Subject: Gantry laser welding machine for our catalogue

We sell workshop machines by catalogue to small metal shops and technical colleges. They ask for a gantry laser welding machine that is ready to use on delivery. We expect to sell 120 a year. Works cost should stay near €26,000 without the chiller.

The first job is a round steel cover, 140 mm across and 6 mm thick, with a boss welded into it on a 40 mm circle. The machine needs two clamping stations, so that two covers are loaded at one go, and each cover must be held with at least 500 N. Other work will follow, so we want at least 650 mm of travel from left to right, 500 mm from front to back and 250 mm in height. Seams run at up to 100 mm/s, and the beam must return to a taught point within 0.05 mm. The vertical axis carries 10 kg, head included. The table carries 200 kg, spread over it. Operators teach seams at the machine and need a magnified view of the spot.

The laser is a 1.5 kW water-cooled fibre source. Its fibre may be bent to a radius of 100 mm at rest and 200 mm in motion. Buyers have one 230 V, 32 A single-phase outlet, air at 6 bar, bottled argon and a separate chiller.

The machine stands in the buyer's laser booth, where the operator wears eyewear. It must connect to the booth's door switch and warning lamp and comply with IEC 60825-1. With its screens in the working position it may take 2.1 m by 2.1 m of floor and 2.4 m of height. It should weigh under 600 kg and roll into place on a level floor.

We have a general metalworking shop with machining, sheet work, welding and assembly. Regular suppliers do castings, mouldings, profiles, forgings, gears, grinding, coating, electronics and standard machine parts.

# The design

**What has to move**

1. **Loads.** I allow 0.1 s to reach 300 mm/s, three times the fastest seam, which is 3 m/s². On the 20 mm seam radius, 100 mm/s needs only 0.1² / 0.02 = 0.5 m/s². Estimated moving masses, with 10 kg added on top of the head to be safe, are 18 kg on Z, 38 kg on X and 90 kg on Y.

2. **The bridge moves and the table stands still.** A moving table under a fixed portal would have to accelerate 200 kg of work: 600 N before its own mass. The bridge needs 90 × 3 = 270 N, whatever lies on the table, and the clamps' air lines stay still.

3. **Both sides of the bridge are driven.** One driven side saves a motor. But 0.01 mm of give over its 128 mm guide span becomes 0.01 × 932 / 128 = 0.07 mm at the far end of X, which alone exceeds the 0.05 mm allowed. Two synchronised Y axes stand 1,104 mm apart.

**Fitting the travel between the posts**

4. **Reach.** The Y modules leave 1,104 − 152 = 952 mm clear at their end plates. X takes 740 mm of it; the other 212 mm is for the head, lamp and hoses. Y travels 600 mm and Z 300 mm. The Z module's lower end is 910 mm over the floor and the raised clamp arms reach 881 mm, so it passes 29 mm above them. The room height allows the Z motor to stand in line on top, with no belt.

**Thrust without a gearbox**

5. **Ball screws.** A belt on a 100 mm pulley circumference gives 2π × 1,270 / 100 = 80 N from a 1.27 N m motor. With the head at the right end of X, the right side of Y needs (26 + 38 × 932 / 1,104) × 3 = 174 N, so a belt needs a reducer. A 10 mm lead screw gives 2π × 0.9 × 1,270 / 10 = 718 N, and runs at 1,800 rpm for 300 mm/s. Z has a 5 mm lead, for 1,436 N against 18 × (9.81 + 3) = 231 N.

6. **Screw diameters.** Y and Z use 16 mm screws. X has 1,058 mm between bearings. There a 16 mm screw, about 13 mm at the root, may turn at about 1.51 × 10⁸ × 13 / 1,058² = 1,750 rpm, just too slow. X therefore gets a 20 mm screw.

7. **Motors.** All four are 400 W servos. That is more than the loads need, but buyers stock one type of drive. Z has a 1.3 N m brake; holding 18 kg takes 0.14 N m. The price of large motors is a peak thrust of 4.3 kN on Z. Two 5 mm dowels under its bearing block take this at 4,309 / 39.3 = 110 MPa.

8. **Guides.** Each module has two size 15 rails and four blocks. On X, 38 kg taken at the head, about 260 mm from the rails, over the 120 mm gauge loads a pair of blocks with about 810 N, and each block is rated at 11.4 kN.

9. **Module bases.** They are extruded in 6063 and milled only where something seats. A Y base weighs about 7 kg; cut from solid it would start as a 23 kg bar. The year's 454 m of base profiles justifies the dies.

**A straight gantry on an unmachined frame**

10. **Frame and posts.** The cabinet is welded from 60 × 60 × 4 tube. Machining the whole weldment would need a very large mill, and the cost aim rules that out. Sixteen jack screws in the post feet bring both Y modules into one plane, and foil fills the gaps. The right bridge foot has no dowels, so it finds the gauge of the modules before it is tightened.

11. **Bridge.** It is a 20 mm plate, 188 mm high, stiffened by the X module. A closed box would twist less, but costs more to make and hides the screws.

**Holding a cover and leaving its seam open**

12. **Clamps.** Hand toggles are cheaper, but take six movements a cover and grip unevenly. Three air swing clamps hold each cover and one lever valve works all three. Each pulls 0.6 × π/4 × (25² − 14²) = 202 N. The arms swing aside for loading and reach 8 mm over the rim.

13. **Nest.** The cover drops into a recess 140.1 mm across and 5 mm deep, so it stands 1 mm proud and the arms press on it, not on the ring. The ring changes with the job. The seam lies over an open bore.

**A fibre that must not enter a chain**

14. **Lines.** The X and Z motor leads, water and gas run through cable chains of 60 mm radius. The fibre needs 200 mm in motion; a chain for that would stand over 400 mm high. It hangs instead in a 1,400 mm loop from a boom at the rear corner, and goes over the Z column in a sleeve.

**Stopping the beam and the axes**

15. **Safety circuit.** Two stop buttons and the booth door act on a safety relay. It opens the drives' torque-off inputs, two contactors in series and the laser's interlock. Loss of cooling water also opens the interlock. Start and reset, which is pressed once the door is shut, sit with the second stop button in a control box outside the booth. On the machine, they would leave the operator who presses them to depend on eyewear. The box comes loose with the machine and is wired to the booth socket. A camera looks through the head; a 19 inch and an 8 inch monitor hang on the left.

**How the pieces are made**

- Frame: sawn tube and laser-cut plates, welded and coated together.
- Panels, doors and trays: laser-cut sheet, bent where needed.
- Module bases, covers and posts: sawn from extrusions, then drilled or milled.
- Carriages, saddles, bearing blocks and end plates: milled 6061, anodised.
- Table and bridge plates: laser-cut 6061 plate, drilled and tapped.
- Discs, nests, rings and pillars: turned, so their locating diameters are true.
- Bought: laser, head, motors, drives, screws, guides, chains, clamps, valves and switchgear.

**Order of assembly and service**

1. Weld and coat the frame; fit feet, castors, buttons, door and drawer.
2. Slide in the electrical panel, laser source and computer, then screw down the table.
3. Set up the left side frame, level it and dowel on its Y module, built and run in on the bench; then do the same on the right.
4. Fit the bridge, then the X and Z modules, built and run in the same way.
5. Fit the head, chains, boom, fixtures and monitors, then the outer panels.

In service, the head comes off closed by four screws and returns on two dowels. The laser source leaves through the left side door opening and the computer through the front one.

**Check against the brief**

- Two stations for the 140 mm cover: met; the beam reaches both nests, whose seams lie at least 100 mm inside X's travel and 195 mm inside Y's.
- Clamping 500 N: to be tested; 3 × 202 = 606 N before friction in the seals and rod guides.
- Travel 650 × 500 × 250 mm: met, 740 × 600 × 300 mm between the buffers, and about 10 mm less on each axis between the limit switches.
- Seam speed 100 mm/s: met by the axes at 300 mm/s (Z 150 mm/s); weld quality to be tested.
- Return within 0.05 mm: missed without linear scales, to be tested with them. An X screw 10 K warmer grows 0.09 mm over its travel. A Y screw grows 0.09 × 600 / 740 = 0.07 mm. The Z screw grows 0.06 mm over the 510 mm between its fixed bearing and its nut at seam height. All exceed 0.05 mm, so all four modules need linear scales. All four drives are of one type that reads them. How the scales and their reading heads sit on the modules has to be worked out. The Y chain has one place free for the scales' four leads, so it must be wider.
- Vertical load 10 kg: met, 231 N needed and 1,436 N available.
- Table load 200 kg: to be tested. One cross rail carrying all of it at mid-span sees about 39 MPa. The drawer leaves no top rail at the front, so sag must be measured there.
- Magnified view: not shown yet. Camera and monitor are there, but the magnification has to be worked out from the camera's lens and sensor.
- Teaching at the machine: missed. The open booth door stops the axes, and reset is outside. The laser must stay off by a safety relay of its own, and the axes creep only while an enabling switch is held. How the two relays share the door, the contactors and the torque-off inputs has to be worked out.
- Fibre radii: met by layout at rest, 100 mm. In motion, 200 mm is to be tested. With the bridge at the rear, the loop's ends hang only about 400 mm apart, which leaves nothing to spare, and the arch over the Z column has little. If the loop bends tighter, the boom must reach farther back, for which the 5 m fibre may have to be longer; 2.1 − 1.83 = 0.27 m of depth is free.
- Outlet: to be tested. Rated power gives 6,700 / 230 = 29 A at a power factor of one, and the drives' rectifiers draw more. If the total passes 32 A, the controller must cap the axes' power. The 3 A left will not run the chiller as well, so buyers must be asked what feeds it.
- Booth connection: met; one 12-pole socket takes the door switch with the second stop button in series (4 poles), the lamp (2), start (2) and reset (2). A 6-pole socket would be 4 short. IEC 60825-1: to be tested.
- Space: met, about 1.77 m wide, 1.83 m deep and at most 2.11 m high with Z raised, within 2.1 × 2.1 × 2.4 m.
- Mass under 600 kg: met by estimate, 520 kg.
- Rolling: met by rating. Each 300 kg castor carries 130 kg on average, but if one lifts, two opposite ones may carry nearly 260 kg each, 60 kg too much for 200 kg castors. The wheels swing within 64 mm, and the levelling feet begin 118 − 50 = 68 mm away.
- €26,000: not costed; a priced parts list is needed before release. The unmachined frame, plate bridge and shared 16 mm screw parts serve it; the linear scales, the drives that read them, the control box and the second safety relay add to it.

Three more weak spots remain. The bridge twists a little under the overhanging head; this repeats, but must be measured. Nothing senses that the clamps are shut before a start. A pressure switch in each station's clamping line must block welding there until the air is on. This is missed: a place for the switches clear of the spatter, and a way for their leads to the board, have to be worked out. Anyone shut in the booth still depends on eyewear, so the control box must hang where the whole booth can be seen.

The model that follows lacks the control box with its stop, start and reset buttons, the scales, the wider Y chain, the pressure switches, the enabling switch and the second safety relay, so the machine is not yet ready to use on delivery. We will not release the machine for sale until all of these are put right.

design.py (build123d, millimetres) builds the pieces and their assembly, and ends with product, the parts list, where each made piece names the folder of its shop programs. Part 1 of 6:

FILE: design.py
"""Gantry fibre laser welder with two pneumatic clamping stations.

x runs to the right from the table's middle, y back from the cabinet's front, z up from the floor.
"""
import math
from collections import defaultdict, namedtuple
from functools import cache

from build123d import *


EX, EY, EZ = Vector(1, 0, 0), Vector(0, 1, 0), Vector(0, 0, 1)

# Fasteners. Screws on the gantry, on the clamps and in the table's spare holes go in with medium thread locker
PITCH = {3: 0.5, 4: 0.7, 5: 0.8, 6: 1, 8: 1.25, 10: 1.5, 16: 2}
CLEAR = {3: 3.4, 4: 4.5, 5: 5.5, 6: 6.6, 8: 9}
HEAD_ROOM = {4: 8, 5: 9.5, 6: 11, 8: 14.5}
CAP_HEAD = {3: (5.5, 2.5), 4: (7, 3), 5: (8.5, 4), 6: (10, 5), 8: (13, 6)}  # ISO 4762: diameter, key
SMALL_KEY = {3: 2, 4: 2.5, 5: 3, 6: 4, 8: 5}  # ISO 7380 and ISO 10642
DOWEL_D, DOWEL_L, DOWEL_TIGHT, DOWEL_SLIP, DOWEL_LOOSE = 5, 16, 4.98, 5.03, 5.3
LARGE_DOWEL_D, LARGE_DOWEL_L, LARGE_DOWEL_TIGHT, LARGE_DOWEL_SLIP = 8, 32, 7.98, 8.03
REAM_STOCK = 0.2
CLINCH_D, SMALL_CLINCH_D, STANDOFF_D, STANDOFF_L = 5.4, 4.2, 4.2, 12  # self-clinching M4 and M3 nuts and M3 standoff
WASHER_T = 1.6
LEAD_IN = 0.5

# Cabinet
WIDTH, DEPTH, CORNER_R = 1280, 1250, 10
TABLE_Z, TABLE_T = 720, 12
CABINET_Z, CABINET_TOP = 120, TABLE_Z - TABLE_T
SKIN = 2
LEG_W, RECESS, ARCH_Z, ARCH_R = 120, 100, 629, 35
ARCH_X = WIDTH / 2 - LEG_W
TUBE, TUBE_WALL, TUBE_R = 60, 4, 6
PAD_T, SIDE_PAD_W = 10, 136  # the welded frame fits no mill, so the gantry is levelled at the post feet
FOOT_PLATE = (116, 256, 12)
FRAME_X, FRAME_FRONT, FRAME_BACK = WIDTH / 2 - SKIN, RECESS + SKIN, DEPTH - SKIN
FRAME_Z, FRAME_TOP = CABINET_Z + FOOT_PLATE[2], CABINET_TOP - PAD_T
FRAME_MID = (FRAME_FRONT + FRAME_BACK) / 2
TUBE_X = FRAME_X - TUBE / 2
TUBE_YS = (FRAME_FRONT + TUBE / 2, 440, 830, FRAME_BACK - TUBE / 2)
TUBE_ZS = (FRAME_Z + TUBE / 2, FRAME_TOP - TUBE / 2)
CROSS_RAIL_L, SIDE_RAIL_L = 2 * (FRAME_X - TUBE), FRAME_BACK - FRAME_FRONT - 2 * TUBE
FLOOR_Z = FRAME_Z + TUBE + SKIN
FOOT_PLATES = [(s * x, y, turn) for x, y, turn in ((580, 132, 0), (555, 1118, 180)) for s in (-1, 1)]
FOOT_Y, CASTOR_Y, CASTOR_HOLES, CASTOR_AXLE = -55, 63, (80, 60), (-25, -77)
SIDE_SCREW_YS, REAR_SCREW_XS, UPRIGHT_SCREWS = (-450, -150, 150, 450), (-510, -170, 170, 510), 290
TABLE_SIDE_SCREWS = [(530, y) for y in (140, 320, 750, 1215)]
TABLE_CROSS_XS = (-350, 50, 350)
TABLE_GRID = [(x, y) for x in range(-300, 301, 100) for y in range(75, 600, 100)]  # for fixtures, which hold the seam 100 or more over the table; plugged against spatter
CABLE_HOLE, CABLE_HOLE_D = (542, 1157), 60
VENT_X, VENT_Z = 388, 377
DOOR_W, DOOR_H, DOOR_D, DOOR_T, DOOR_Y, DOOR_Z = 504, 460, 15, 1.5, 82, 392
DOOR_LAP, DOORWAY_Z = 18, (196, 600)  # the computer passes the front doorway
SIDE_DOOR_W, SIDE_DOOR_Y, SIDE_DOOR_LIFT = 740, 810, 14  # switchgear and drives lie behind the right one; the laser source passes the left one
DOOR_VENT_X, DOOR_VENT_Z = 118, 245
HINGE_INSET, HINGE_Y, HINGE_ZS, HINGE_HOLES = 6, 90, (250, 540), 28
LATCH_INSET, LATCH_Z, LATCH_SCREWS = 43, 346, (43, 88)
CAM_Z = FRAME_FRONT - DOOR_Y + 0.2
DOOR_PAD_INSET, DOOR_PAD_ZS = 11, (290, 490)
DRAWER_FRONT, DRAWER_Z = (626, 60, 20), 655
TRAY_W, TRAY_L, TRAY_H, TRAY_Z = 570, 308, 38, 640
TRAY_Y = DOOR_T - DRAWER_FRONT[2] + TRAY_L / 2
SLIDE_T, SLIDE_Z, HANGER_T, DRAWER_TRAVEL = 13, 660, 3, 240
SLIDE_FIXED_YS, SLIDE_MOVING_YS = (190, 300), (60, 240)
TRAY_PORT, TRAY_PORT_Z = 16.5, 20
DRAWER_SLOT_W, DRAWER_SLOT_Z = 600, (636, 682)
BUTTON_X, BUTTON_HOLE, BUTTON_NOTCH = 567, 22.3, (3.2, 24.1)  # IEC 60947-5-1
BUTTON_ZS = [661 - 45 * k for k in range(3)]
BUTTON_PLATE, BUTTON_SCREWS = (55, 138, 2), (45, 126)
BUTTON_WINDOW = (34, 132)  # the plate comes out forward with its switches wired
CONDUIT_AT = (200, 540)  # y and z in the left panel
CONDUIT_HOLE, BUTTON_LEADS_X = 36, ARCH_X + 30
FAN_XS, FAN_Z = (-300, -120), 480
REGULATOR_AT, METER_AT, ISOLATOR_AT, GAS_AT = (215, 545), (320, 570), (390, 605), (385, 440)  # y and z in the right panel
REGULATOR_HOLES, GAS_HOLES, METER_HOLES = 90, 56, 40
MAINS_AT, FIBRE_AT, BOOTH_AT, CHILLER_AT = (480, 250), (240, 280), (340, 480), (-450, 480)  # x and z in the rear panel
SOURCE_WATER_XS, HEAD_WATER_XS, WATER_Z = (-450, -520), (-330, -385), 235  # feed and return, in the low corner farthest from the mains
FLOW_SWITCH_HOLES, DRAIN_AT, DRAINS = 56, (-430, 1100), (200, 120)

# Electrics, in y and z on the backplate
PANEL_X, PANEL_T, PANEL_Y, PANEL_FLANGE = 400, 2.5, (200, 1100), 40
PANEL_SCREW_X = PANEL_X - 22
PANEL_TOP, PANEL_TAB, PANEL_TAB_Z = 630, 40, 615
DRIVE_YS, DRIVE_Z, DRIVE_HOLES = (860, 920, 980, 1040), 500, 184
DRIVE_D, DRIVE_H, DRIVE_PLUGS = 150, 170, (-50, -15, 55, 20)  # motor, encoder, bus and safe torque off
DRIVE_EARTH = (-18, -DRIVE_H / 2 - 8, 31)
SUPPLY_AT, SUPPLY_HOLES = (720, 510), (50, 150)
BOARD_AT, BOARD, BOARD_HOLES, STANDOFF_H = (480, 450), (220, 90, 1.6), (105, 80), STANDOFF_L - PANEL_T
SOCKETS = dict(zip(("buttons", "fans", "head", "Y left", "Y right", "status", "X", "Z", "gas", "brake", "supply"), range(380, 581, 20)))
SOCKET_Z, HEADER_AT = BOARD_AT[1] - BOARD[1] / 2 + 14, (0, 28)
FILTER_AT, FILTER_HOLES = (1020, 270), 104
DIN_AT, DIN_L, DIN_HOLES = (710, 270), 480, 460
RAIL_UNITS = {"Terminal row": (520,), "Interface relay": (560, 712), "Safety relay": (580,), "Contactor": (620, 680), "Drive breaker": (740,), "Laser breaker": (780,),
              "Low voltage breaker": (820,), "Control breaker": (860,), "Main breaker": (900,)}
DUCT_AT, DUCT_L, DUCT_HOLES = (660, 355), 820, 780
EARTH_AT, EARTH_HOLES, EARTH_WAYS, EARTH_PITCH = (335, 290), 240, 22, 10
FLOOR_EARTH, TABLE_EARTH = (450, 160), (410, 290)
DOOR_EARTH, CASE_EARTH_H = (52, 395), 12  # from the hinged edge and from the floor; the boss on a case
LEFT_EARTH, RIGHT_EARTH, REAR_EARTH = (185, 300), (350, 320), (340, 280)
BRIDGE_EARTH, Y_EARTH, Z_EARTH = (640, 1440), (-45, 17), 715
LUG_L, LUG_T, LOCK_WASHER_T, EARTH_NUT_H, STUD_NECK = 22, 0.8, 0.7, 5.2, 2
PC_AT, PC, LASER_AT, LASER = (0, 445), (430, 450, 177), (0, 970), (560, 420, 133)

# Side frames
POST_X, POST_YS, POST = 552, (500, 1000), (100, 200, 450)
POST_CELL, CORE_D, CORE_THREAD, CORE_REAMED = 50, 6.8, 24, 19
POST_SCREWS = (POST[0] - POST_CELL, POST[1] - POST_CELL)
POST_GROOVE, POST_GROOVE_PITCH = (4, 3), 36
POST_FOOT, POST_FOOT_HOLES = (106, 248, 15), (40, 226)
POST_DOWEL = (POST_CELL / 2, POST_CELL / 2)  # one reamed core carries the table's datum up to the side beam
JACKS, JACK_L = (80, 226), 12  # they bring both Y modules into one plane within 0.05; foil is then slid under the foot
BEAM_W, BEAM_T = 140, 15
BEAM_Z = TABLE_Z + POST_FOOT[2] + POST[2]

# Linear modules: x runs from the idle end to the motor, z up from the base's underside
Screw = namedtuple("Screw", "d nut_d flange_d flat circle bolt journal drive_end bearing_d bearing_w tail tail_bearing_d trough block_holes cap_holes stop_holes")
SCREW_16 = Screw(16, 28, 48, 40, 38, 5, 12, 10, 28, 8, 10, 26, 56, 41, 26, 34)  # DIN 69051 nut, 7001 and 6000 bearings
SCREW_20 = Screw(20, 36, 58, 44, 47, 6, 15, 12, 32, 9, 15, 32, 68, 51, 30, 44)  # DIN 69051 nut, 7002 and 6002 bearings
Motor = namedtuple("Motor", "frame length spigot circle bolt plugs")
Module = namedtuple("Module", "name length width plate_w cover_w deck_w bars rail_gauge rail_l screw lead nut_l motor stroke drawn rows dowels")
Y_AXIS = Module("Y", length=950, width=144, plate_w=152, cover_w=116, deck_w=148, bars=(63, 74), rail_gauge=90, rail_l=870, screw=SCREW_16, lead=10, nut_l=57,
                motor=Motor(60, 98, 50, 70, 5, (44, 16)), stroke=(166, 766), drawn=708, rows=(60, 220, 400, 580, 753, 906), dowels=(100, 740))
X_AXIS = Module("X", length=1140, width=176, plate_w=184, cover_w=184, deck_w=212, bars=(93, 106), rail_gauge=120, rail_l=1100, screw=SCREW_20, lead=10, nut_l=58,
                motor=Motor(80, 88, 70, 90, 6, (44, 10)), stroke=(190, 930), drawn=394, rows=(60, 280, 520, 690, 860, 1020), dowels=(330, 770))  # head, lamp and hoses end 6 or more short of each Y module
Z_AXIS = Module("Z", length=745, width=126, plate_w=129, cover_w=77, deck_w=122, bars=(39.5, 49.5), rail_gauge=82, rail_l=560, screw=SCREW_16, lead=5, nut_l=50,
                motor=Motor(60, 128, 50, 70, 5, (44, 16)), stroke=(130, 430), drawn=150, rows=(425, 535, 595), dowels=(445, 560))
MOTOR_TORQUE, RAPID_RPM, SCREW_EFFICIENCY = 1.27, 1800, 0.9  # N m rated, three times that at the peak
X_STATOR, X_MOTOR_NECK, X_MOTOR_WAIST = (26, 66), 72, (66, 4)  # the X motor steps in behind its flange, and again before its encoder cap
BASE_FLOOR, SEAT_Z, SHOULDER, WALL_Z, WALL_T, SLOT_Z = 10, 36, 1.5, 62, 4, 18
FLOOR_STOCK, SLOT_LIP, SMALL_NUT_T = 0.5, 1.5, 3
SCREW_Z, DECK_Z, DECK_T, CARRIAGE_Z, CARRIAGE_L = 41, 64, 12, 90, 190
COVER_Z, COVER_T, COVER_EDGE, COVER_HOLES = 84, 2.5, 6, 54
COVER_GAP = 0.5  # the sawn covers end short of both end plates, which seat on the base alone
COVER_BAR, COVER_BAR_HOLES, Z_COVER_ROWS = (12, 70, 10), 38, (18, 35, 67)
COVER_BAR_Z = COVER_Z - COVER_T - COVER_BAR[2] / 2
SIDE_COVER_T, SIDE_COVER_XS, SIDE_COVER_Z = 1.5, range(35, 740, 134), 53
OIL_HOLE, RAIL_OIL_Y, SCREW_OIL_X = 4.5, 55, 525
END_T = 10
RAIL_START, RAIL_W, RAIL_PITCH, RAIL_GRIP = 20, 15, 60, 9.7
GUIDE_SPAN, GUIDE_HOLES = 128, 26
BAR_XS = (-64, -25, 25, 64)
HOUSING_L, HOUSING_HOLES, FLANGE_T = 48, 24, 10  # the nut's body ends within the housing, which meets the buffers
BLOCK_TOP, IDLE_X, IDLE_T, THREAD_START = 62, 4, 18, 20
FIXED_FACE, FIXED_LIP, CAP_T, LOCK_NUT_L = 57, 28, 5, 9  # the bearings' outer face, back from the motor end
FIXED_ROWS, IDLE_DOWELS = 32, 20  # two dowels take the thrust in shear and two rows of screws its moment; all dowels set the screw in line with the motor
RING_PROUD = 0.3  # the outer rings stand out of their seat, so that the cap clamps them
SPACER_L, SPACER_PLAY = 7, 0.1
COUPLING_AT, COUPLING_L, DRIVE_END_L = 37, 35, 15
BUFFER_D, BUFFER_L = 12, 10
STOP_L, STOP_SEAT, STOP_TOP, STOP_ROOM, STOP_ROWS = 38, 28, 48, 6, (15, 32)  # for the peak thrust, 4.3 kN on Z
SENSOR_DUCT_SCREWS, DUCT_CAP_SCREWS = (30, 400, 900), [(18, 12), (18, 56)]
SENSOR_T, FLAG_T, HOME_GAP = 8, 1.5, 40

# Gantry
Y_START, Y_BASE_Z = 150, BEAM_Z + BEAM_T
Y_CARRIAGE = Y_START + Y_AXIS.drawn
SADDLE_T, ADAPTER_T, ADAPTER = 15, 12, (212, 216)
BRIDGE_FOOT_X, BRIDGE_FOOT_Y, BRIDGE_FOOT_T = (395, 632), (795, 945), 15
BRIDGE_FOOT_Z = Y_BASE_Z + CARRIAGE_Z + SADDLE_T
BRIDGE_FOOT_HOLES, BRIDGE_FOOT_DOWELS = (90, 60), 90  # along and across the Y module
BRIDGE, BRIDGE_R, BRIDGE_Y, BRIDGE_Z = (1334, 188, 20), 30, 854, 1429
BRIDGE_TOP = BRIDGE_Z + BRIDGE[1] / 2
UPRIGHT_XS, UPRIGHT_T, UPRIGHT_YS = (-616, -420, 420, 616), 20, (902, 932)
UPRIGHT_ZS = [1503 - 42 * k for k in range(4)]
UPRIGHT_Z = BRIDGE_FOOT_Z + BRIDGE_FOOT_T
X_START, X_Z = -550, 1431
HEAD_X = X_START + X_AXIS.drawn
Z_START, Z_BASE_Y = 920, BRIDGE_Y - CARRIAGE_Z - 2 * ADAPTER_T
ADAPTER_HOLES = [(x, z) for x in (-92, 92) for z in (-54, 0, 54)]
ADAPTER_DOWELS = [(-45, -40), (45, 40)]
HEAD_PLATE, HEAD_SPACER, HEAD_HOLES, HEAD_MOUNT_Z = (228, 126), (54, 110, 56), (36, 80), 1120
SPACER_FLANGE, SPACER_SCREWS, SPACER_DOWELS, HEAD_DOWELS = (84, 14), (70, 44), [(-35, -48), (35, 48)], 90
HEAD_PLATE_Y = Z_BASE_Y - CARRIAGE_Z - ADAPTER_T
HEAD_W, HEAD_D, HEAD_H, HEAD_Z, HEAD_THREAD = 58, 60, 210, 994, 12
BEAM_Y = HEAD_PLATE_Y - HEAD_SPACER[2] - HEAD_D / 2
NOZZLE_L, STAND_OFF, CAMERA_X, WINDOW_ZS, COLLIMATOR_Z, MIRROR_Z = 56, 104, -77, (11, 199), 150, 62
LAMP_AT = (-91, -22, 78)
LAMP_NECK, LAMP_LEAN, LAMP_AIM = [(-3, -12, -2), (-18, -12, -40), (2, -12, -89)], (-0.6, 0, -1), (28, 6, -47)
BAYONET_Z, BAYONET_D, BAYONET_PIN = 64, 25, 3

# Cable chains and their trays
FIBRE_D, FIBRE_BEND, FIBRE_FLEX = 7, 100, 200  # the fibre's least radius at rest and in motion; it passes neither the Y nor the X chain
FIBRE_LIFT, FIBRE_OUT, CLIP_SCREW = 9, 10, 10  # it lies so far over a clip's foot, and outside the sleeve's middle
Link = namedtuple("Link", "pitch height radius width holes swing")
LARGE_LINK, SMALL_LINK = Link(50, 30, 60, 46, 20, 52), Link(50, 20, 75, 46, 20, 41)  # the Z loop straddles the module's top
TRAY_T, SLEEVE_D, SLEEVE_R = 3, 38, 205
TIE_GAP, Y_TRAY_TIE, X_TRAY_TIE = 8, 975, 430  # cable ties beyond each end of a chain, and where the lines come onto its tray
Y_CHAIN_X, Y_CHAIN_Y, Y_CHAIN_END = 663, 375, 690
Y_TRAY_Y, Y_TRAY_SCREWS = (230, 1000), (260, 380, 620, 940)
X_TRAY_LIP = 36
TROUGH_Y, TROUGH_END, TROUGH_LIP = 96, 460, 25  # the X chain stands in a trough behind the uprights
Z_CHAIN_X, Z_CHAIN_END, Z_TOW_T = -92, 1490, 5
Z_CHAIN_Y, Z_CHAIN_Z = HEAD_PLATE_Y - Z_TOW_T - SMALL_LINK.height / 2 + 2 * SMALL_LINK.radius, 1597  # its fixed end
SLEEVE_Y, SLEEVE_Z, HOLDER_LIFT, HOLDER_W = BEAM_Y + 2 * SLEEVE_R, 1606, 27, 12  # the holder at the foot of the sleeve's arch
SUPPORT_Z, SUPPORT_CHEEK, SUPPORT_SCREWS = (924, 1678, 1706, 1832), 52, [(-77, z) for z in (1345, 1404, 1458, 1517)]
Y_TOW_SCREWS = [(612, y) for y in (810, 835)]
X_TOW_SCREWS, X_TOW_END, X_TOW_RISE = (-45, 12, 76), -30, 42  # from the carriage's middle and the saddle's top edge
X_TOW_AT = (HEAD_X, Z_BASE_Y + 1.5 * ADAPTER_T, X_Z + ADAPTER[1] / 2)
X_CHAIN_X, X_CHAIN_Y, X_TOWED_Z = -40, 985, X_TOW_AT[2] + X_TOW_RISE - LARGE_LINK.height / 2
X_CHAIN_Z = X_TOWED_Z - 2 * LARGE_LINK.radius
Z_TOW_SCREWS = [(-102, z) for z in (1152, 1172)]

# The fibre hangs in one loop from a boom at the table's rear corner to a clip on the cross slide
BOOM_AT, BOOM_TURN, BOOM_FOOT, BOOM_FOOT_HOLES = (607, 1218), 157, (60, 6), 42
BOOM, BOOM_WALL, BOOM_CORNER, BOOM_BEND = 30, 2, 4, 130
BOOM_H, BOOM_REACH, BOOM_RISE, BOOM_DROP = 875, 780, 6, 205
BOOM_CLIPS = ((330, 690), (190, 390, 590), (190,))  # along each leg
LOOP_CLIP, LOOP_LEAN = (1017, 1495), 30  # y and z; it leads the fibre back over the X trough's lip
LOOP_L = 1400  # enough for R200 with the head in the far front corner

# Fixtures
STATIONS = [(-140, 225, 0), (260, 225, 180)]  # x, y and turn
DISC_D, DISC_T, DISC_SCREW_R = 380, 12, 172
DISC_DOWELS = [(0, 0), (0, DISC_SCREW_R)]
CLAMP_R, CLAMP_ANGLES, PILLAR_R, PILLAR_ANGLES = 122, (0, 120, 240), 58, (60, 180, 300)
PILLAR_H, PILLAR_D, PILLAR_FOOT, PILLAR_FLANGE, PILLAR_HOLES = 62, 25, (38, 42), (70, 8), 54
NEST_D, NEST_T, NEST_BORE, RING_T, RING_LIP = 160, 18, 54, 15, (152, 4)
NEST_NECK, NEST_GAP = 96, 7
INDEX_PIN_Z, INDEX_PIN_OUT = 5.5, 10
PILOT_D, PILOT_H, PILOT_PLAY, PILLAR_SEAT = 64, 5, 0.04, 3  # the ring sits on the nest's pilot, and the nest on the pillars' ends
RING_SCREW_R, RING_DOWEL = 40, (0, -40)
WORK_D, WORK_T, WORK_LEAD_IN, SEAM_D = 140, 6, 2, 40  # the job: a boss welded into a round cover, over the open bores
WORK_PLAY = 0.1  # on the diameter: the work drops in by hand, and lifts out while it is warm
RING_RECESS = 5  # shallower than the work, so that the arms press on its rim and clear the ring's lip
RISER, RISER_HOLES = (50, 90, 13), 72
CLAMP_H, CLAMP_HOLES, CLAMP_PORTS, CLAMP_STROKE, ROD_D, ROD_FLATS = 83, 34, (20, 73), 30, 14, 10
PISTON_Z = (48, 58)
ARM_L, ARM_W, ARM_SLOT, ARM_Z = 60, 20, 4, 116
CLAMP_DROP = RISER[2] + ARM_Z - (PILLAR_H + NEST_T + NEST_GAP + RING_T)  # the arms land on the empty ring with 3 of the stroke to spare
VALVE_XS, VALVE_Y, VALVE_H, VALVE_HOLES, LEVER_X = (488, 574), 42, 30, [(-34, 0), (8, 0)], 28
VALVE_FRONT, VALVE_REAR = [(x, -17, 17) for x in (-26, -11, 4)], [(x, 17, 17) for x in (-19, -3)]
LEVER_Z, LEVER_SWING = 40, 20

# Monitors
BRACKET_Y, BRACKET_Z, BRACKET_L, BRACKET_H, BRACKET_T = (12, 92), 682, 105, 74, 5
GUSSET_YS, GUSSET_T = (34, 74), 4
BRACKET_BOLTS = [(y, z) for y in (22, 82) for z in (620, 654)]
MAST_AT, MAST, MAST_L = (-705, 52), 40, 618
MAST_CORNERS = 29  # its corner holes, two of which stand on dowels
Screen = namedtuple("Screen", "width height depth bezel centre turn tilt")
LARGE_SCREEN = Screen(456, 300, 45, 14, (-821, -140, 912), 38, 2)
SMALL_SCREEN = Screen(206, 168, 30, 17, (-762, -75, 1220), 34, 7)
VESA, KNUCKLE, MOUNT_HOLES, PANE_ROOM = 75, 28, 64, 1.2
EYE_D, EYE_GAP, FORK_H, SWIVEL_L = 24, 0.2, 40, 32  # the mounts' eyes, and the way from the swivel to the tilt pin
MOUNT_SWING, MOUNT_TILT = 90, 30  # each way, until an eye's flank meets the root of its fork


# ---------------------------------------------------------------- Features

def grid(dx, dy, z=0, at=(0, 0)):
    """The corners of a rectangle about a point; a side of 0 gives a pair."""
    return [(at[0] + x, at[1] + y, z) for x in sorted({-dx / 2, dx / 2}) for y in sorted({-dy / 2, dy / 2})]


def ring(radius, angles, z=0):
    return [(radius * math.cos(math.radians(a)), radius * math.sin(math.radians(a)), z) for a in angles]


def level(spots, z):
    return [(p[0], p[1], z) for p in spots]


def block(x, y, z, r=0, mode=Mode.ADD):
    """A box between pairs of limits, its upright edges rounded by r. A single number is a width about 0."""
    (x0, x1), (y0, y1), (z0, z1) = (sorted(s) if isinstance(s, tuple) else (-s / 2, s / 2) for s in (x, y, z))
    with BuildSketch(Plane(((x0 + x1) / 2, (y0 + y1) / 2, z0), x_dir=EX), mode=Mode.PRIVATE) as outline:
        if r:
            RectangleRounded(x1 - x0, y1 - y0, r)
        else:
            Rectangle(x1 - x0, y1 - y0)
    extrude(outline.sketch, z1 - z0, mode=mode)


def prism(corners, depth, plane=Plane.XY, r=0, mode=Mode.ADD):
    with BuildSketch(plane, mode=Mode.PRIVATE) as outline:
        Polygon(*corners, align=None)
        if r:
            fillet(outline.vertices(), r)
    extrude(outline.sketch, depth, dir=plane.z_dir, mode=mode)


def symmetric(half):
    """An outline from its right half."""
    return half + [(-a, b) for a, b in reversed(half)]


@cache
def turned(*profile):
    """A solid of revolution about z, from (diameter, z) corners."""
    with BuildPart(mode=Mode.PRIVATE) as solid:
        with BuildSketch(Plane.XZ):
            Polygon(*[(d / 2, z) for d, z in profile], align=None)
        revolve(axis=Axis.Z)
    return solid.part


def pattern(shape, spots, way=EZ, mode=Mode.ADD):
    with Locations(*[Plane(p, z_dir=way).location for p in spots]):
        add(shape, mode=mode)


def boss(spots, d, length, way=EZ, mode=Mode.ADD):
    with Locations(*[Plane(p, z_dir=way).location for p in spots]):
        Cylinder(d / 2, length, align=(Align.CENTER, Align.CENTER, Align.MIN), mode=mode)


def drill(spots, d, depth, way=-EZ):
    boss(spots, d, depth, way, Mode.SUBTRACT)


def tap(spots, m, depth, way=-EZ):
    """Blind tapped holes, drilled three pitches deeper than the thread."""
    core, floor = round(m - PITCH[m] + 0.01, 1), depth + 3 * PITCH[m]
    pattern(turned((0, 0), (m, 0), (m, depth), (core, depth), (core, floor), (0, floor + 0.3 * core)), spots, way, Mode.SUBTRACT)


def ream(spots, d, depth=DOWEL_L / 2 + 1, way=-EZ):
    """Blind holes for dowels."""
    core = round(d - REAM_STOCK, 1)
    pattern(turned((0, 0), (d, 0), (d, depth), (core, depth), (core, depth + 0.5), (0, depth + 0.5 + 0.3 * core)), spots, way, Mode.SUBTRACT)


def counterbore(spots, m, depth, way=-EZ):
    """Through holes that sink a cap screw's head 0.5 under the face."""
    pattern(turned((0, 0), (HEAD_ROOM[m], 0), (HEAD_ROOM[m], m + 0.5), (CLEAR[m], m + 0.5), (CLEAR[m], depth), (0, depth)), spots, way, Mode.SUBTRACT)


def countersink(spots, m, depth, way=-EZ):
    pattern(turned((0, 0), (2.24 * m, 0), (CLEAR[m], (2.24 * m - CLEAR[m]) / 2), (CLEAR[m], depth), (0, depth)), spots, way, Mode.SUBTRACT)


def seat(spots, d, depth, way=-EZ):
    """Bored seats with a lead-in."""
    pattern(turned((0, 0), (d + 2 * LEAD_IN, 0), (d, LEAD_IN), (d, depth), (0, depth)), spots, way, Mode.SUBTRACT)


def dowel_holes(spots, depth):
    """The first dowel locates. The second clocks, with play for the holes' distance and for squaring the axis before it is screwed tight."""
    drill(spots[:1], DOWEL_SLIP, depth)
    drill(spots[1:], DOWEL_LOOSE, depth)


def fold(path, t, r, plane, span):
    """Sheet bent square at each corner of a path, with inside radius r. The metal lies left of the path."""
    corners = [Vector(p) for p in path]
    ways = [(b - a).normalized() for a, b in zip(corners, corners[1:])]
    with BuildSketch(plane.offset(span[0]), mode=Mode.PRIVATE) as section:
        with BuildLine():
            for depth in (0, t):
                pen = corners[0] + EZ.cross(ways[0]) * depth
                for corner, u, v in zip(corners[1:], ways, ways[1:]):
                    radius = r + depth if u.cross(v).Z < 0 else r + t - depth
                    apex = corner + EZ.cross(u + v) * depth
                    Line(pen, apex - u * radius)
                    pen = apex + v * radius
                    TangentArc(apex - u * radius, pen, tangent=u)
                Line(pen, corners[-1] + EZ.cross(ways[-1]) * depth)
            for k in (0, -1):
                Line(corners[k], corners[k] + EZ.cross(ways[k]) * t)
        make_face()
    extrude(section.sketch, span[1] - span[0], dir=plane.z_dir)


def pan(width, height, depth, t):
    """A sheet on z = 0 with four edges folded up and relieved corners."""
    block(width - 5 * t, height - 5 * t, (0, t))
    for turn, across, along in ((0, width, height), (90, height, width), (180, width, height), (270, height, width)):
        edge, end = across / 2, along / 2 - 2.5 * t
        fold([(edge - 2.5 * t, 0), (edge, 0), (edge, depth)], t, t, Plane.XZ.rotated((0, 0, turn)), (-end, end))


def vents(centres, rows, row_pitch, count, pitch, slot, turn=0):
    """Fields of slots through a sheet on z = 0. Every second row is one slot shorter, which staggers them."""
    spots = [((k - (count - row % 2 - 1) / 2) * pitch, (row - (rows - 1) / 2) * row_pitch) for row in range(rows) for k in range(count - row % 2)]
    with BuildSketch(Plane.XY.offset(-1), mode=Mode.PRIVATE) as fields:
        with Locations(*[Pos(*centre) * Rot(0, 0, turn) * Pos(*spot) for centre in centres for spot in spots]):
            SlotOverall(*slot)
    extrude(fields.sketch, 2 * SKIN, clean=False, mode=Mode.SUBTRACT)


# ---------------------------------------------------------------- Cabinet
# Upright sheets are drawn flat, with the machine's height along y.

def square_tube(length):
    with BuildSketch(Plane.YZ, mode=Mode.PRIVATE) as section:
        RectangleRounded(TUBE, TUBE, TUBE_R)
        RectangleRounded(TUBE - 2 * TUBE_WALL, TUBE - 2 * TUBE_WALL, TUBE_R - TUBE_WALL, mode=Mode.SUBTRACT)
    extrude(section.sketch, length / 2, both=True)
    drill([(0, -TUBE / 2, 0)], 3.4, TUBE_WALL, EY)  # vent for welding


def make_frame_upright():
    with BuildPart() as tube:
        square_tube(FRAME_TOP - FRAME_Z)
        drill(grid(UPRIGHT_SCREWS, 0, at=(0, TUBE / 2)), 4, TUBE_WALL, -EY)
    return tube.part


def make_side_rail():
    with BuildPart() as tube:
        square_tube(SIDE_RAIL_L)
        drill([(y, TUBE / 2, 0) for y in SIDE_SCREW_YS], 4, TUBE_WALL, -EY)
    return tube.part


def make_rear_rail():
    with BuildPart() as tube:
        square_tube(CROSS_RAIL_L)
        drill([(x, TUBE / 2, 0) for x in REAR_SCREW_XS], 4, TUBE_WALL, -EY)
    return tube.part


def make_cross_rail():
    with BuildPart() as tube:
        square_tube(CROSS_RAIL_L)
        drill([(PANEL_SCREW_X, 0, TUBE / 2)], 4, TUBE_WALL)
    return tube.part


def make_foot_plate():
    w, length, t = FOOT_PLATE
    with BuildPart() as plate:
        block(w, length, (0, t), CORNER_R)
        drill([(0, FOOT_Y, t)], 16, t)
        drill(grid(*CASTOR_HOLES, t, (0, CASTOR_Y)), 8, t)
    return plate.part


def post_bolts(side):
    return [p for y in POST_YS for p in grid(*POST_FOOT_HOLES, at=(side * POST_X, y))]


def post_dowels(x, z=0):
    return [(x + POST_DOWEL[0], y + POST_DOWEL[1], z) for y in POST_YS]


def make_side_pad():
    with BuildPart() as pad:
        block((FRAME_X - SIDE_PAD_W, FRAME_X - TUBE_R), (FRAME_FRONT, FRAME_BACK), (0, PAD_T))
        drill(level(TABLE_SIDE_SCREWS + post_bolts(1), PAD_T), 8, PAD_T)
        drill([(*CABLE_HOLE, PAD_T)], CABLE_HOLE_D, PAD_T)
    return pad.part


def make_cross_pad():
    with BuildPart() as pad:
        block(2 * (FRAME_X - SIDE_PAD_W), 40, (0, PAD_T))
        drill([(x, 0, PAD_T) for x in TABLE_CROSS_XS], 8, PAD_T)
    return pad.part


def make_panel_tab():
    """Hangs from a top rail, and holds the backplate's upper edge."""
    with BuildPart() as tab:
        block(PANEL_TAB, (-PANEL_TAB, 0), (-PAD_T, 0), 2)
        drill([(0, PANEL_TAB_Z - FRAME_TOP + TUBE, 0)], 5, PAD_T)
    return tab.part


def case_feet(size, at=(0, 0), z=0):
    return grid(size[0] + 20, size[1] - 240, z, at)


def make_cabinet_floor():
    with BuildPart() as floor:
        block(CROSS_RAIL_L - 4, (TUBE_YS[0], TUBE_YS[-1]), (0, SKIN), 3)
        drill(case_feet(PC, PC_AT, SKIN) + case_feet(LASER, LASER_AT, SKIN), CLINCH_D, SKIN)
        drill([(PANEL_SCREW_X, y, SKIN) for y in TUBE_YS[1:3]], CLEAR[6], SKIN)
        drill(grid(*DRAINS, SKIN, DRAIN_AT), 11, SKIN)
    return floor.part


def doorway(width, middle=0, lift=0, hand=1):
    """The opening and the hinges' holes for a door of that width."""
    half = width / 2 - DOOR_LAP
    block((middle - half, middle + half), tuple(z + lift for z in DOORWAY_Z), (0, SKIN), 5, Mode.SUBTRACT)
    drill([p for z in HINGE_ZS for p in grid(0, HINGE_HOLES, SKIN, (middle + hand * (width / 2 - HINGE_INSET), z + lift))], CLEAR[3], SKIN)


def make_front_panel():
    with BuildPart() as panel:
        prism(symmetric([(ARCH_X + SKIN, CABINET_Z), (ARCH_X + SKIN, FRAME_Z), (FRAME_X, FRAME_Z), (FRAME_X, CABINET_TOP)]), SKIN)
        doorway(DOOR_W)
        block(DRAWER_SLOT_W, DRAWER_SLOT_Z, (0, SKIN), 2, Mode.SUBTRACT)
        drill([(BUTTON_LEADS_X, DUCT_AT[1], SKIN)], CONDUIT_HOLE, SKIN)  # way for the buttons' leads
        vents([(-VENT_X, VENT_Z), (VENT_X, VENT_Z)], 15, 11, 14, 29.5, (22, 5), 90)
    return panel.part


def make_arch_liner():
    with BuildPart() as liner:
        fold([(-ARCH_X, CABINET_Z), (-ARCH_X, ARCH_Z), (ARCH_X, ARCH_Z), (ARCH_X, CABINET_Z)], SKIN, ARCH_R, Plane.XZ, (-RECESS, -SKIN))
    return liner.part


def button_screws(y):
    return [(x, y, z) for x, z, _ in grid(*BUTTON_SCREWS, at=(BUTTON_X, BUTTON_ZS[1]))]


def make_fascia():
    with BuildPart() as fascia:
        fold([(-WIDTH / 2, FRAME_FRONT), (-WIDTH / 2, 0), (WIDTH / 2, 0), (WIDTH / 2, FRAME_FRONT)], SKIN, CORNER_R - SKIN, Plane.XY, (CABINET_Z, CABINET_TOP))
        with BuildSketch(Plane.XZ):
            RectangleRounded(2 * ARCH_X, 2 * ARCH_Z, ARCH_R)
            with Locations((0, sum(DRAWER_SLOT_Z) / 2)):
                RectangleRounded(DRAWER_SLOT_W, DRAWER_SLOT_Z[1] - DRAWER_SLOT_Z[0], 2)
            with Locations((BUTTON_X, BUTTON_ZS[1])):
                RectangleRounded(*BUTTON_WINDOW, 2)
        extrude(amount=-SKIN, mode=Mode.SUBTRACT)
        drill(button_screws(0), SMALL_CLINCH_D, SKIN, EY)
        drill([(-WIDTH / 2, y, z) for y, z in BRACKET_BOLTS], CLEAR[8], SKIN, EX)
    return fascia.part


def make_slide_hanger():
    with BuildPart() as hanger:
        block((FRAME_FRONT, TUBE_YS[1] - TUBE / 2), (FRAME_TOP - TUBE, FRAME_TOP), (0, HANGER_T), 2)
        drill([(y, SLIDE_Z, HANGER_T) for y in SLIDE_FIXED_YS], CLEAR[4], HANGER_T)
    return hanger.part


def side_screws():
    uprights = grid(TUBE_YS[-1] - TUBE_YS[0], UPRIGHT_SCREWS, at=(FRAME_MID, sum(TUBE_ZS) / 2))
    return [(FRAME_MID + y, z) for y in SIDE_SCREW_YS for z in TUBE_ZS] + [p[:2] for p in uprights]


def side_panel(side):
    block((FRAME_FRONT + 1, DEPTH - SKIN), (CABINET_Z, CABINET_TOP - 1), (0, SKIN), 3)
    drill(level(side_screws(), SKIN), CLEAR[5], SKIN)
    doorway(SIDE_DOOR_W, SIDE_DOOR_Y, SIDE_DOOR_LIFT, side)


def make_left_panel():
    with BuildPart() as panel:
        side_panel(-1)
        drill([(*CONDUIT_AT, SKIN)], CONDUIT_HOLE, SKIN)
    return panel.part


def make_right_panel():
    with BuildPart() as panel:
        side_panel(1)
        drill(grid(REGULATOR_HOLES, 0, SKIN, REGULATOR_AT) + grid(GAS_HOLES, 0, SKIN, GAS_AT) + grid(METER_HOLES, 0, SKIN, METER_AT), CLINCH_D, SKIN)
        drill(grid(ROTARY_CAM_SWITCH_E, ROTARY_CAM_SWITCH_E, SKIN, ISOLATOR_AT), CLEAR[4], SKIN)
        drill([(*ISOLATOR_AT, SKIN)], ROTARY_CAM_SWITCH_CENTRE, SKIN)
        drill([(*GAS_AT, SKIN)], 14.5, SKIN)
    return panel.part


def rear_screws():
    return [(x, z) for x in REAR_SCREW_XS for z in TUBE_ZS]


def flow_switch_screws(z):
    return [p for _, x in (SOURCE_WATER_XS, HEAD_WATER_XS) for p in grid(FLOW_SWITCH_HOLES, 0, z, (x, WATER_Z))]


def make_rear_panel():  # a fixed service plate, reached through the side doors
    with BuildPart() as panel:
        block(WIDTH - 2 * CORNER_R, (CABINET_Z, CABINET_TOP - 1), (0, SKIN), 3)
        drill(level(rear_screws(), SKIN), CLEAR[5], SKIN)
        drill([p for x in FAN_XS for p in grid(FAN_P, FAN_P, SKIN, (x, FAN_Z))], CLEAR[4], SKIN)
        drill(flow_switch_screws(SKIN), CLINCH_D, SKIN)
        drill([(x, WATER_Z, SKIN) for x in SOURCE_WATER_XS], 22.5, SKIN)
        drill([(x, WATER_Z, SKIN) for x in HEAD_WATER_XS], 14.5, SKIN)
        drill(level([BOOTH_AT, CHILLER_AT], SKIN), 16.3, SKIN)
        drill([(*MAINS_AT, SKIN)], 25.5, SKIN)
        drill([(*FIBRE_AT, SKIN)], 32.5, SKIN)  # the QBH plug passes
        vents([(x, FAN_Z) for x in FAN_XS], 11, 9, 3, 30, (25, 5))
    return panel.part


def door_leaf(width):
    """Drawn from inside, with the hinges on the left."""
    latch = width / 2 - LATCH_INSET
    with BuildPart() as door:
        pan(width, DOOR_H, DOOR_D, DOOR_T)
        for z in HINGE_ZS:
            block((-width / 2, 2 * DOOR_T - width / 2), (z - DOOR_Z - 22, z - DOOR_Z + 22), (0, DOOR_D), mode=Mode.SUBTRACT)
        drill([(latch, LATCH_Z - DOOR_Z, DOOR_T)], 20.5, DOOR_T)
        drill([(latch, LATCH_Z - DOOR_Z + z, DOOR_T) for z in LATCH_SCREWS], CLEAR[4], DOOR_T)
        vents([(s * DOOR_VENT_X, DOOR_VENT_Z - DOOR_Z) for s in (-1, 1)], 11, 10, 7, 30, (24, 3.6))
    return door.part


def make_drawer_front():
    with BuildPart() as front:
        pan(*DRAWER_FRONT, DOOR_T)
    return front.part


def make_drawer_tray():
    with BuildPart() as tray:
        pan(TRAY_W, TRAY_L, TRAY_H, SKIN)
        for s in (-1, 1):
            drill([(s * TRAY_W / 2, y - TRAY_Y, SLIDE_Z - TRAY_Z) for y in SLIDE_MOVING_YS], CLEAR[4], SKIN, EX * -s)
        drill([(0, TRAY_L / 2, TRAY_PORT_Z)], TRAY_PORT, SKIN, -EY)  # way for the keyboard's lead
    return tray.part


def make_button_plate():
    w, h, t = BUTTON_PLATE
    with BuildPart() as plate:
        block(w, h, (0, t), 3)
        drill([(0, z - BUTTON_ZS[1], t) for z in BUTTON_ZS], BUTTON_HOLE, t)
        drill(grid(*BUTTON_SCREWS, t), CLEAR[3], t)
        with Locations(*[(0, z - BUTTON_ZS[1] - BUTTON_HOLE / 2) for z in BUTTON_ZS[1:]]):
            with Locations((0, BUTTON_NOTCH[1])):
                Box(BUTTON_NOTCH[0], BUTTON_HOLE / 2, t, align=(Align.CENTER, Align.MAX, Align.MIN), mode=Mode.SUBTRACT)
    return plate.part


def table_screws():
    return [(s * x, y) for s in (-1, 1) for x, y in TABLE_SIDE_SCREWS] + [(x, y) for x in TABLE_CROSS_XS for y in TUBE_YS]


def make_table_plate():
    with BuildPart() as table:
        block(WIDTH, (0, DEPTH), (0, TABLE_T), CORNER_R)
        countersink(level(table_screws(), TABLE_T), 8, TABLE_T)
        drill(level(post_bolts(-1) + post_bolts(1), TABLE_T), CLEAR[8], TABLE_T)
        drill(post_dowels(-POST_X, TABLE_T) + post_dowels(POST_X, TABLE_T), LARGE_DOWEL_SLIP, TABLE_T)
        drill(level(TABLE_GRID, TABLE_T), 8, TABLE_T)
        with Locations(*[Pos(x, y, TABLE_T) * Rot(0, 0, turn) for x, y, turn in STATIONS]):
            drill(ring(DISC_SCREW_R, PILLAR_ANGLES), 8, TABLE_T)
            drill(level(DISC_DOWELS, 0), DOWEL_TIGHT, TABLE_T)
        drill([(x + u, VALVE_Y + v, TABLE_T) for x in VALVE_XS for u, v in VALVE_HOLES], 4, TABLE_T)
        drill(grid(BOOM_FOOT_HOLES, BOOM_FOOT_HOLES, TABLE_T, BOOM_AT), 6, TABLE_T)
        drill([(*TABLE_EARTH, TABLE_T)], 6, TABLE_T)
        drill(grid(2 * CABLE_HOLE[0], 0, TABLE_T, (0, CABLE_HOLE[1])), CABLE_HOLE_D, TABLE_T)
    return table.part


def board_holes(z=0, at=(0, 0)):
    return grid(2 * BOARD_HOLES[0], BOARD_HOLES[1], z, at) + grid(0, BOARD_HOLES[1], z, at)


def panel_screws():
    pairs = [grid(0, DRIVE_HOLES, at=(y, DRIVE_Z)) for y in DRIVE_YS] + [grid(FILTER_HOLES, 0, at=FILTER_AT), grid(DUCT_HOLES, 0, at=DUCT_AT), grid(EARTH_HOLES, 0, at=EARTH_AT)]
    return [p for pair in pairs for p in pair]


def make_backplate():
    with BuildPart() as plate:
        fold([(PANEL_TOP, 0), (FLOOR_Z, 0), (FLOOR_Z, -PANEL_FLANGE)], PANEL_T, PANEL_T, Plane.YZ, PANEL_Y)
        drill([(y, FLOOR_Z, PANEL_SCREW_X - PANEL_X) for y in TUBE_YS[1:3]], CLEAR[5], PANEL_T, EY)
        drill([(y, PANEL_TAB_Z, 0) for y in TUBE_YS[1:3]], CLEAR[6], PANEL_T)
        drill(panel_screws() + grid(DIN_HOLES, 0, at=DIN_AT), CLINCH_D, PANEL_T)
        drill(grid(*SUPPLY_HOLES, at=SUPPLY_AT), CLEAR[4], PANEL_T)
        drill(board_holes(at=BOARD_AT), STANDOFF_D, PANEL_T)
    return plate.part


def make_interface_board():
    with BuildPart() as board:
        block(BOARD[0], BOARD[1], (0, BOARD[2]))
        drill(board_holes(BOARD[2]), 3.2, BOARD[2])
    return board.part


# ---------------------------------------------------------------- Side frames and monitor stand

T_SLOT = symmetric([(4.1, 0), (4.1, -4), (9, -4), (9, -7), (4, -12)])  # slot 8


def post_cores():
    return [(x, y) for x in (-POST_CELL / 2, POST_CELL / 2) for y in (POST_CELL * (k - 1.5) for k in range(4))]


def make_post():
    """Both ends are milled square and to length in one set-up."""
    w, d, h = POST
    wall, (groove_w, groove_d) = 3, POST_GROOVE
    slots = [Pos(math.copysign(w / 2, x), y) * Rot(0, 0, -90 if x > 0 else 90) for x, y in post_cores()]
    with BuildPart() as post:
        with BuildSketch():
            RectangleRounded(w, d, 4)
            Rectangle(w - 2 * wall, d - 2 * (wall + groove_d), mode=Mode.SUBTRACT)
            with GridLocations(POST_GROOVE_PITCH, d, 3, 2):
                Rectangle(groove_w, 2 * groove_d, mode=Mode.SUBTRACT)
            with GridLocations(POST_CELL, 0, 2, 1):
                Rectangle(wall, d)
            with GridLocations(0, POST_CELL, 1, 4):
                Rectangle(w, wall)
            with Locations(*slots):
                Polygon(*symmetric([(11.5, 0), (11.5, -8), (5, -14.5)]), align=None)
                Polygon(*T_SLOT, align=None, mode=Mode.SUBTRACT)
            with Locations(*post_cores()):
                Circle(7.5)
                Circle(CORE_D / 2, mode=Mode.SUBTRACT)
        extrude(amount=h)
        drill(grid(*POST_SCREWS, h), 8, CORE_THREAD)
        drill(grid(*POST_SCREWS), 8, CORE_THREAD, EZ)
        for z, way in ((0, EZ), (h, -EZ)):
            ream([(*POST_DOWEL, z)], LARGE_DOWEL_SLIP, CORE_REAMED, way)
    return post.part


def make_post_foot():
    w, d, t = POST_FOOT
    with BuildPart() as foot:
        block(w, d, (0, t), 4)
        counterbore(grid(*POST_SCREWS), 8, t, EZ)
        counterbore(grid(*POST_FOOT_HOLES, t), 8, t)
        drill(grid(*JACKS, t), 8, t)
        drill([(*POST_DOWEL, t)], LARGE_DOWEL_TIGHT, t)
    return foot.part


def beam_screws():
    return [p for y in POST_YS for p in grid(*reversed(POST_SCREWS), at=(y - Y_START, 0))]

def make_side_beam():
    with BuildPart() as beam:
        block((0, Y_AXIS.length), BEAM_W, (-BEAM_T, 0), 2)
        counterbore(beam_screws(), 8, BEAM_T)
        drill(base_screws(Y_AXIS), 6, BEAM_T)
        drill(base_dowels(Y_AXIS), DOWEL_TIGHT, BEAM_T)
        drill([(y - Y_START, -x, 0) for x, y, _ in post_dowels(0)], LARGE_DOWEL_TIGHT, BEAM_T)
        tap([(x, BEAM_W / 2, -BEAM_T / 2) for x in SENSOR_DUCT_SCREWS], 4, 10, -EY)
    return beam.part


def mast_dowels(x, z):
    return [(x + s * MAST_CORNERS / 2, MAST_AT[1] + s * MAST_CORNERS / 2, z) for s in (-1, 1)]


def make_monitor_bracket():
    with BuildPart() as bracket:
        fold([(0, -BRACKET_H), (0, 0), (-BRACKET_L, 0)], BRACKET_T, BRACKET_T, Plane.XZ, (-BRACKET_Y[1], -BRACKET_Y[0]))
        drill([(0, y, z - BRACKET_Z) for y, z in BRACKET_BOLTS], CLEAR[8], BRACKET_T, -EX)
        drill([(MAST_AT[0] + WIDTH / 2, MAST_AT[1], 0)], CLEAR[8], BRACKET_T)
        drill(mast_dowels(MAST_AT[0] + WIDTH / 2, 0), DOWEL_TIGHT, BRACKET_T)
    return bracket.part


def make_bracket_gusset():
    with BuildPart() as gusset:
        prism([(0, -8), (-8, 0), (-98, 0), (-98, -6), (-6, -68), (0, -68)], GUSSET_T)
    return gusset.part


def make_bracket_pad():
    with BuildPart() as pad:
        block((CORNER_R, RECESS), (BRACKET_Z - BRACKET_H - 4, BRACKET_Z - 8), (0, PAD_T), 3)
        drill(level(BRACKET_BOLTS, PAD_T), 8, PAD_T)
    return pad.part


def make_monitor_post():
    with BuildPart() as post:
        with BuildSketch():
            RectangleRounded(MAST, MAST, 3)
            with Locations(*[Rot(0, 0, a) * Pos(0, MAST / 2) for a in range(0, 360, 90)]):
                Polygon(*T_SLOT, align=None, mode=Mode.SUBTRACT)
            with GridLocations(MAST_CORNERS, MAST_CORNERS, 2, 2):
                Circle(DOWEL_LOOSE / 2, mode=Mode.SUBTRACT)
            Circle(CORE_D / 2, mode=Mode.SUBTRACT)
        extrude(amount=MAST_L)
        drill([(0, 0, 0)], 8, CORE_THREAD, EZ)
    return post.part


# ---------------------------------------------------------------- Linear modules
# Blocks and plates that stand across a module are drawn about the screw's axis, which is their z.

def base_screws(m, z=0):
    return [p for x in m.rows for p in grid(0, m.screw.trough - 16, z, (x, 0))]


def base_dowels(m, z=0):
    return [(x, 0, z) for x in m.dowels]


def rail_holes(m):
    return [10 + RAIL_PITCH * k for k in range(m.rail_l // RAIL_PITCH + 1)]


def end_screws(m):
    """Across and up, in the base's end faces."""
    upper = (m.width / 2 - 9, SEAT_Z - 4)
    return symmetric([(m.screw.trough / 2 + 9, 12), upper])


def fixed_block_t(s):
    return 2 * s.bearing_w + FIXED_LIP


def plate_dowels(m):
    """Across and up, in the base's motor end."""
    return symmetric([(m.width / 2 - 20, SEAT_Z - 4.5)])


def block_middles(m):
    return (IDLE_X + IDLE_T / 2, 0), (m.length - FIXED_FACE - RING_PROUD - fixed_block_t(m.screw) / 2, 0)


def block_screws(m, z):
    idle, fixed = block_middles(m)
    return grid(0, m.screw.block_holes, z, idle) + grid(FIXED_ROWS, m.screw.block_holes, z, fixed)


def block_dowels(m, z):
    idle, fixed = block_middles(m)
    return grid(0, IDLE_DOWELS, z, idle) + grid(0, m.screw.block_holes, z, fixed)


def stop_faces(m):
    """Where the stop blocks stand, so that housing and nut meet the buffers at the stroke's ends."""
    return m.stroke[0] - HOUSING_L / 2 - BUFFER_L, m.stroke[1] + HOUSING_L / 2 + FLANGE_T + BUFFER_L


def stop_screws(m, z):
    low, high = stop_faces(m)
    return [p for row in STOP_ROWS for x in (low - row, high + row) for p in grid(0, m.screw.stop_holes, z, (x, 0))]


def base_profile(m):
    """The base as it is extruded, to EN 12020-2, with stock on the mounting face, the rail seats and the trough's floor."""
    w, trough, top = m.width / 2, m.screw.trough / 2, SEAT_Z + SHOULDER
    slot = [(w, SLOT_Z - 1.7), (w - SLOT_LIP, SLOT_Z - 1.7), (w - SLOT_LIP, SLOT_Z - 3), (w - 6.7, SLOT_Z - 3)]  # for M3 slot nuts
    slot += [(y, 2 * SLOT_Z - z) for y, z in reversed(slot)]
    seam = [(w, 38), (w - 1, 39), (w - 1, 40), (w, 41)]
    cell = [(trough + 14, 4), (w - 9.5, 4), (w - 9.5, 27), (trough + 4, 27), (trough + 4, 17), (trough + 14, 17)]
    with BuildPart() as base:
        with BuildSketch(Plane.YZ):
            Polygon(*symmetric([(w, -FLOOR_STOCK), *slot, *seam, (w, WALL_Z), (w - WALL_T, WALL_Z), (w - WALL_T, top), (trough, top), (trough, BASE_FLOOR + FLOOR_STOCK)]), align=None)
            for s in (-1, 1):
                Polygon(*[(s * y, z) for y, z in cell], align=None, mode=Mode.SUBTRACT)
        extrude(amount=m.length)
    return base.part


def module_base(m):
    w, extrusion = m.width / 2, base_profile(m)
    with BuildPart() as base:
        add(extrusion)
        block((0, m.length), m.width, (-FLOOR_STOCK, 0), mode=Mode.SUBTRACT)  # mounting face
        block((0, m.length), m.rail_gauge + RAIL_W, (SEAT_Z, SEAT_Z + SHOULDER), mode=Mode.SUBTRACT)  # rail seats and shoulders
        block((0, m.length), m.screw.trough - 2 * FLOOR_STOCK, (BASE_FLOOR, BASE_FLOOR + FLOOR_STOCK), mode=Mode.SUBTRACT)  # seat of the bearing blocks
        drill([p for x in rail_holes(m) for p in grid(0, m.rail_gauge, SEAT_Z, (RAIL_START + x, 0))], 4, 9)
        drill(base_screws(m, BASE_FLOOR), CLEAR[6], BASE_FLOOR)
        dowel_holes(base_dowels(m, BASE_FLOOR), BASE_FLOOR)
        drill(block_screws(m, BASE_FLOOR) + stop_screws(m, BASE_FLOOR), 5, BASE_FLOOR)
        drill(block_dowels(m, BASE_FLOOR), DOWEL_TIGHT, BASE_FLOOR)
        for x, way in ((0, EX), (m.length, -EX)):
            tap([(x, y, z) for y, z in end_screws(m)], 5, 14, way)
        ream([(m.length, y, z) for y, z in plate_dowels(m)], DOWEL_TIGHT, way=-EX)
        if m is Z_AXIS:
            drill([(Z_EARTH, 0, BASE_FLOOR)], 6, BASE_FLOOR)
            for s in (-1, 1):
                drill([(x, s * w, SIDE_COVER_Z) for x in side_cover_holes(s)], 3, WALL_T, EY * -s)
    return base.part


def side_cover_holes(side):
    return [x if side > 0 else Z_AXIS.length - x for x in SIDE_COVER_XS]


def cover_screws(m, z):
    near = COVER_BAR[0] / 2
    rows = [near] + [m.length - x for x in (Z_COVER_ROWS if m is Z_AXIS else (near,))]
    return [p for x in rows for p in grid(0, COVER_HOLES, z, (x, 0))]


def module_cover(m):
    w, low, under = m.cover_w / 2, COVER_Z - COVER_EDGE, COVER_Z - COVER_T
    with BuildPart() as cover:
        prism(symmetric([(w - COVER_T, under), (w - COVER_T, low), (w, low), (w, COVER_Z - 1.5), (w - 1.5, COVER_Z)]), m.length - 2 * COVER_GAP, Plane.YZ.offset(COVER_GAP))
        drill(cover_screws(m, COVER_Z), CLEAR[4], COVER_T)
        if m is Z_AXIS:
            drill([(SCREW_OIL_X, 0, COVER_Z)], OIL_HOLE, COVER_T)
    return cover.part


def make_z_side_cover():
    w, t, lip, top = Z_AXIS.width / 2, SIDE_COVER_T, Z_AXIS.bars[1] + 1, COVER_Z - 2
    with BuildPart() as cover:
        prism([(w, 46), (w + t, 46), (w + t, top - 4), (w + t - 4, top), (lip, top), (lip, top - t), (w - 3, top - t), (w, top - t - 3)],
              Z_AXIS.length - 2 * COVER_GAP, Plane.YZ.offset(COVER_GAP))
        drill([(x, w + t, SIDE_COVER_Z) for x in SIDE_COVER_XS], CLEAR[3], t, -EY)
        drill([(x, RAIL_OIL_Y, top) for x in SIDE_COVER_XS], OIL_HOLE, t)
    return cover.part


def cover_bar(rows):
    _, w, t = COVER_BAR
    length = rows[-1] + COVER_BAR[0] / 2
    with BuildPart() as bar:
        block((0, length), w, t)
        drill([p for x in rows for p in grid(0, COVER_HOLES, t / 2, (x, 0))], 4, t)
        if len(rows) == 1:
            drill(grid(0, COVER_BAR_HOLES), 4, length, EX)
        else:
            tap(grid(0, COVER_BAR_HOLES), 4, 12, EX)
    return bar.part


def motor_bolts(motor, z):
    return ring(motor.circle / 2, range(45, 360, 90), z)


def end_plate(m, driven):
    w, low, top = m.plate_w / 2, -SCREW_Z, COVER_Z - SCREW_Z
    shoulder = [(w, top - 7), (m.cover_w / 2 - 6, top)] if m is Y_AXIS else [(w, top)]
    with BuildPart() as plate:
        prism(symmetric([(w, low), *shoulder]), END_T, r=4)
        counterbore([(y, z - SCREW_Z, END_T) for y, z in end_screws(m)], 5, END_T)
        counterbore(grid(COVER_BAR_HOLES, 0, END_T, (0, COVER_BAR_Z - SCREW_Z)), 4, END_T)
        if driven:
            seat([(0, 0, END_T)], m.motor.spigot, 4)  # servo flange, 60 or 80 frame
            drill([(0, 0, END_T)], 36, END_T)
            drill(motor_bolts(m.motor, END_T), m.motor.bolt, END_T)
            drill([(y, z - SCREW_Z, END_T) for y, z in plate_dowels(m)], DOWEL_SLIP, END_T)
        if driven and m is Y_AXIS:
            drill([(*Y_EARTH, END_T)], 6, END_T)
    return plate.part


def bar_screws(m, z):
    return [p for x in BAR_XS for p in grid(0, sum(m.bars), z, (x, 0))]


def guide_screws(m, z):
    return [p for at in grid(GUIDE_SPAN, m.rail_gauge) for p in grid(GUIDE_HOLES, GUIDE_HOLES, z, at)]


def flag_screws(m):
    """Across and up, in the carriage's end faces."""
    if m is Z_AXIS:
        return [(sum(m.bars) / 2, z) for z in (78, 86)]
    return [(m.width / 2 - y, DECK_Z + DECK_T / 2) for y in (3, 12)]


def carriage(m):
    deck = DECK_Z + DECK_T
    with BuildPart() as slide:
        block(CARRIAGE_L, m.deck_w, (DECK_Z, deck))
        for s in (-1, 1):
            block(CARRIAGE_L, (s * m.bars[0], s * m.bars[1]), (deck, CARRIAGE_Z))
            tap([(-s * CARRIAGE_L / 2, s * y, z) for y, z in flag_screws(m)], 3, 8, EX * s)
        counterbore(guide_screws(m, deck), 4, DECK_T)
        counterbore(grid(HOUSING_HOLES, m.screw.block_holes, deck), 5, DECK_T)
        tap(bar_screws(m, CARRIAGE_Z), 5, 13)
        drill(grid(0, sum(m.bars), CARRIAGE_Z), DOWEL_TIGHT, CARRIAGE_Z - DECK_Z)
        for x, y, _ in base_screws(m):
            if abs(x - m.drawn) < CARRIAGE_L / 2:  # way to a base screw
                drill([(x - m.drawn, y, deck)], HEAD_ROOM[6], DECK_T)
    return slide.part


def nut_bolts(s, z):
    return ring(s.circle / 2, range(45, 360, 90), z)


def nut_housing(s):
    top = DECK_Z - SCREW_Z
    with BuildPart() as housing:
        block(s.trough - 4, 2 * top, HOUSING_L, 2)
        seat([(0, 0, HOUSING_L / 2)], s.nut_d, HOUSING_L)
        tap(nut_bolts(s, HOUSING_L / 2), s.bolt, 12)
        tap([(x, top, z) for x, z, _ in grid(s.block_holes, HOUSING_HOLES)], 5, 11, -EY)
    return housing.part


def bearing_block(s, t, rows, dowels):
    foot, top = BASE_FLOOR - SCREW_Z, BLOCK_TOP - SCREW_Z
    block(s.trough - 2, (foot, top), (-t, 0), 1)
    counterbore([(x, top, z - t / 2) for x, z, _ in grid(s.block_holes, rows)], 5, top - foot, -EY)
    ream(grid(dowels, 0, -t / 2, (0, foot)), DOWEL_SLIP, way=EY)
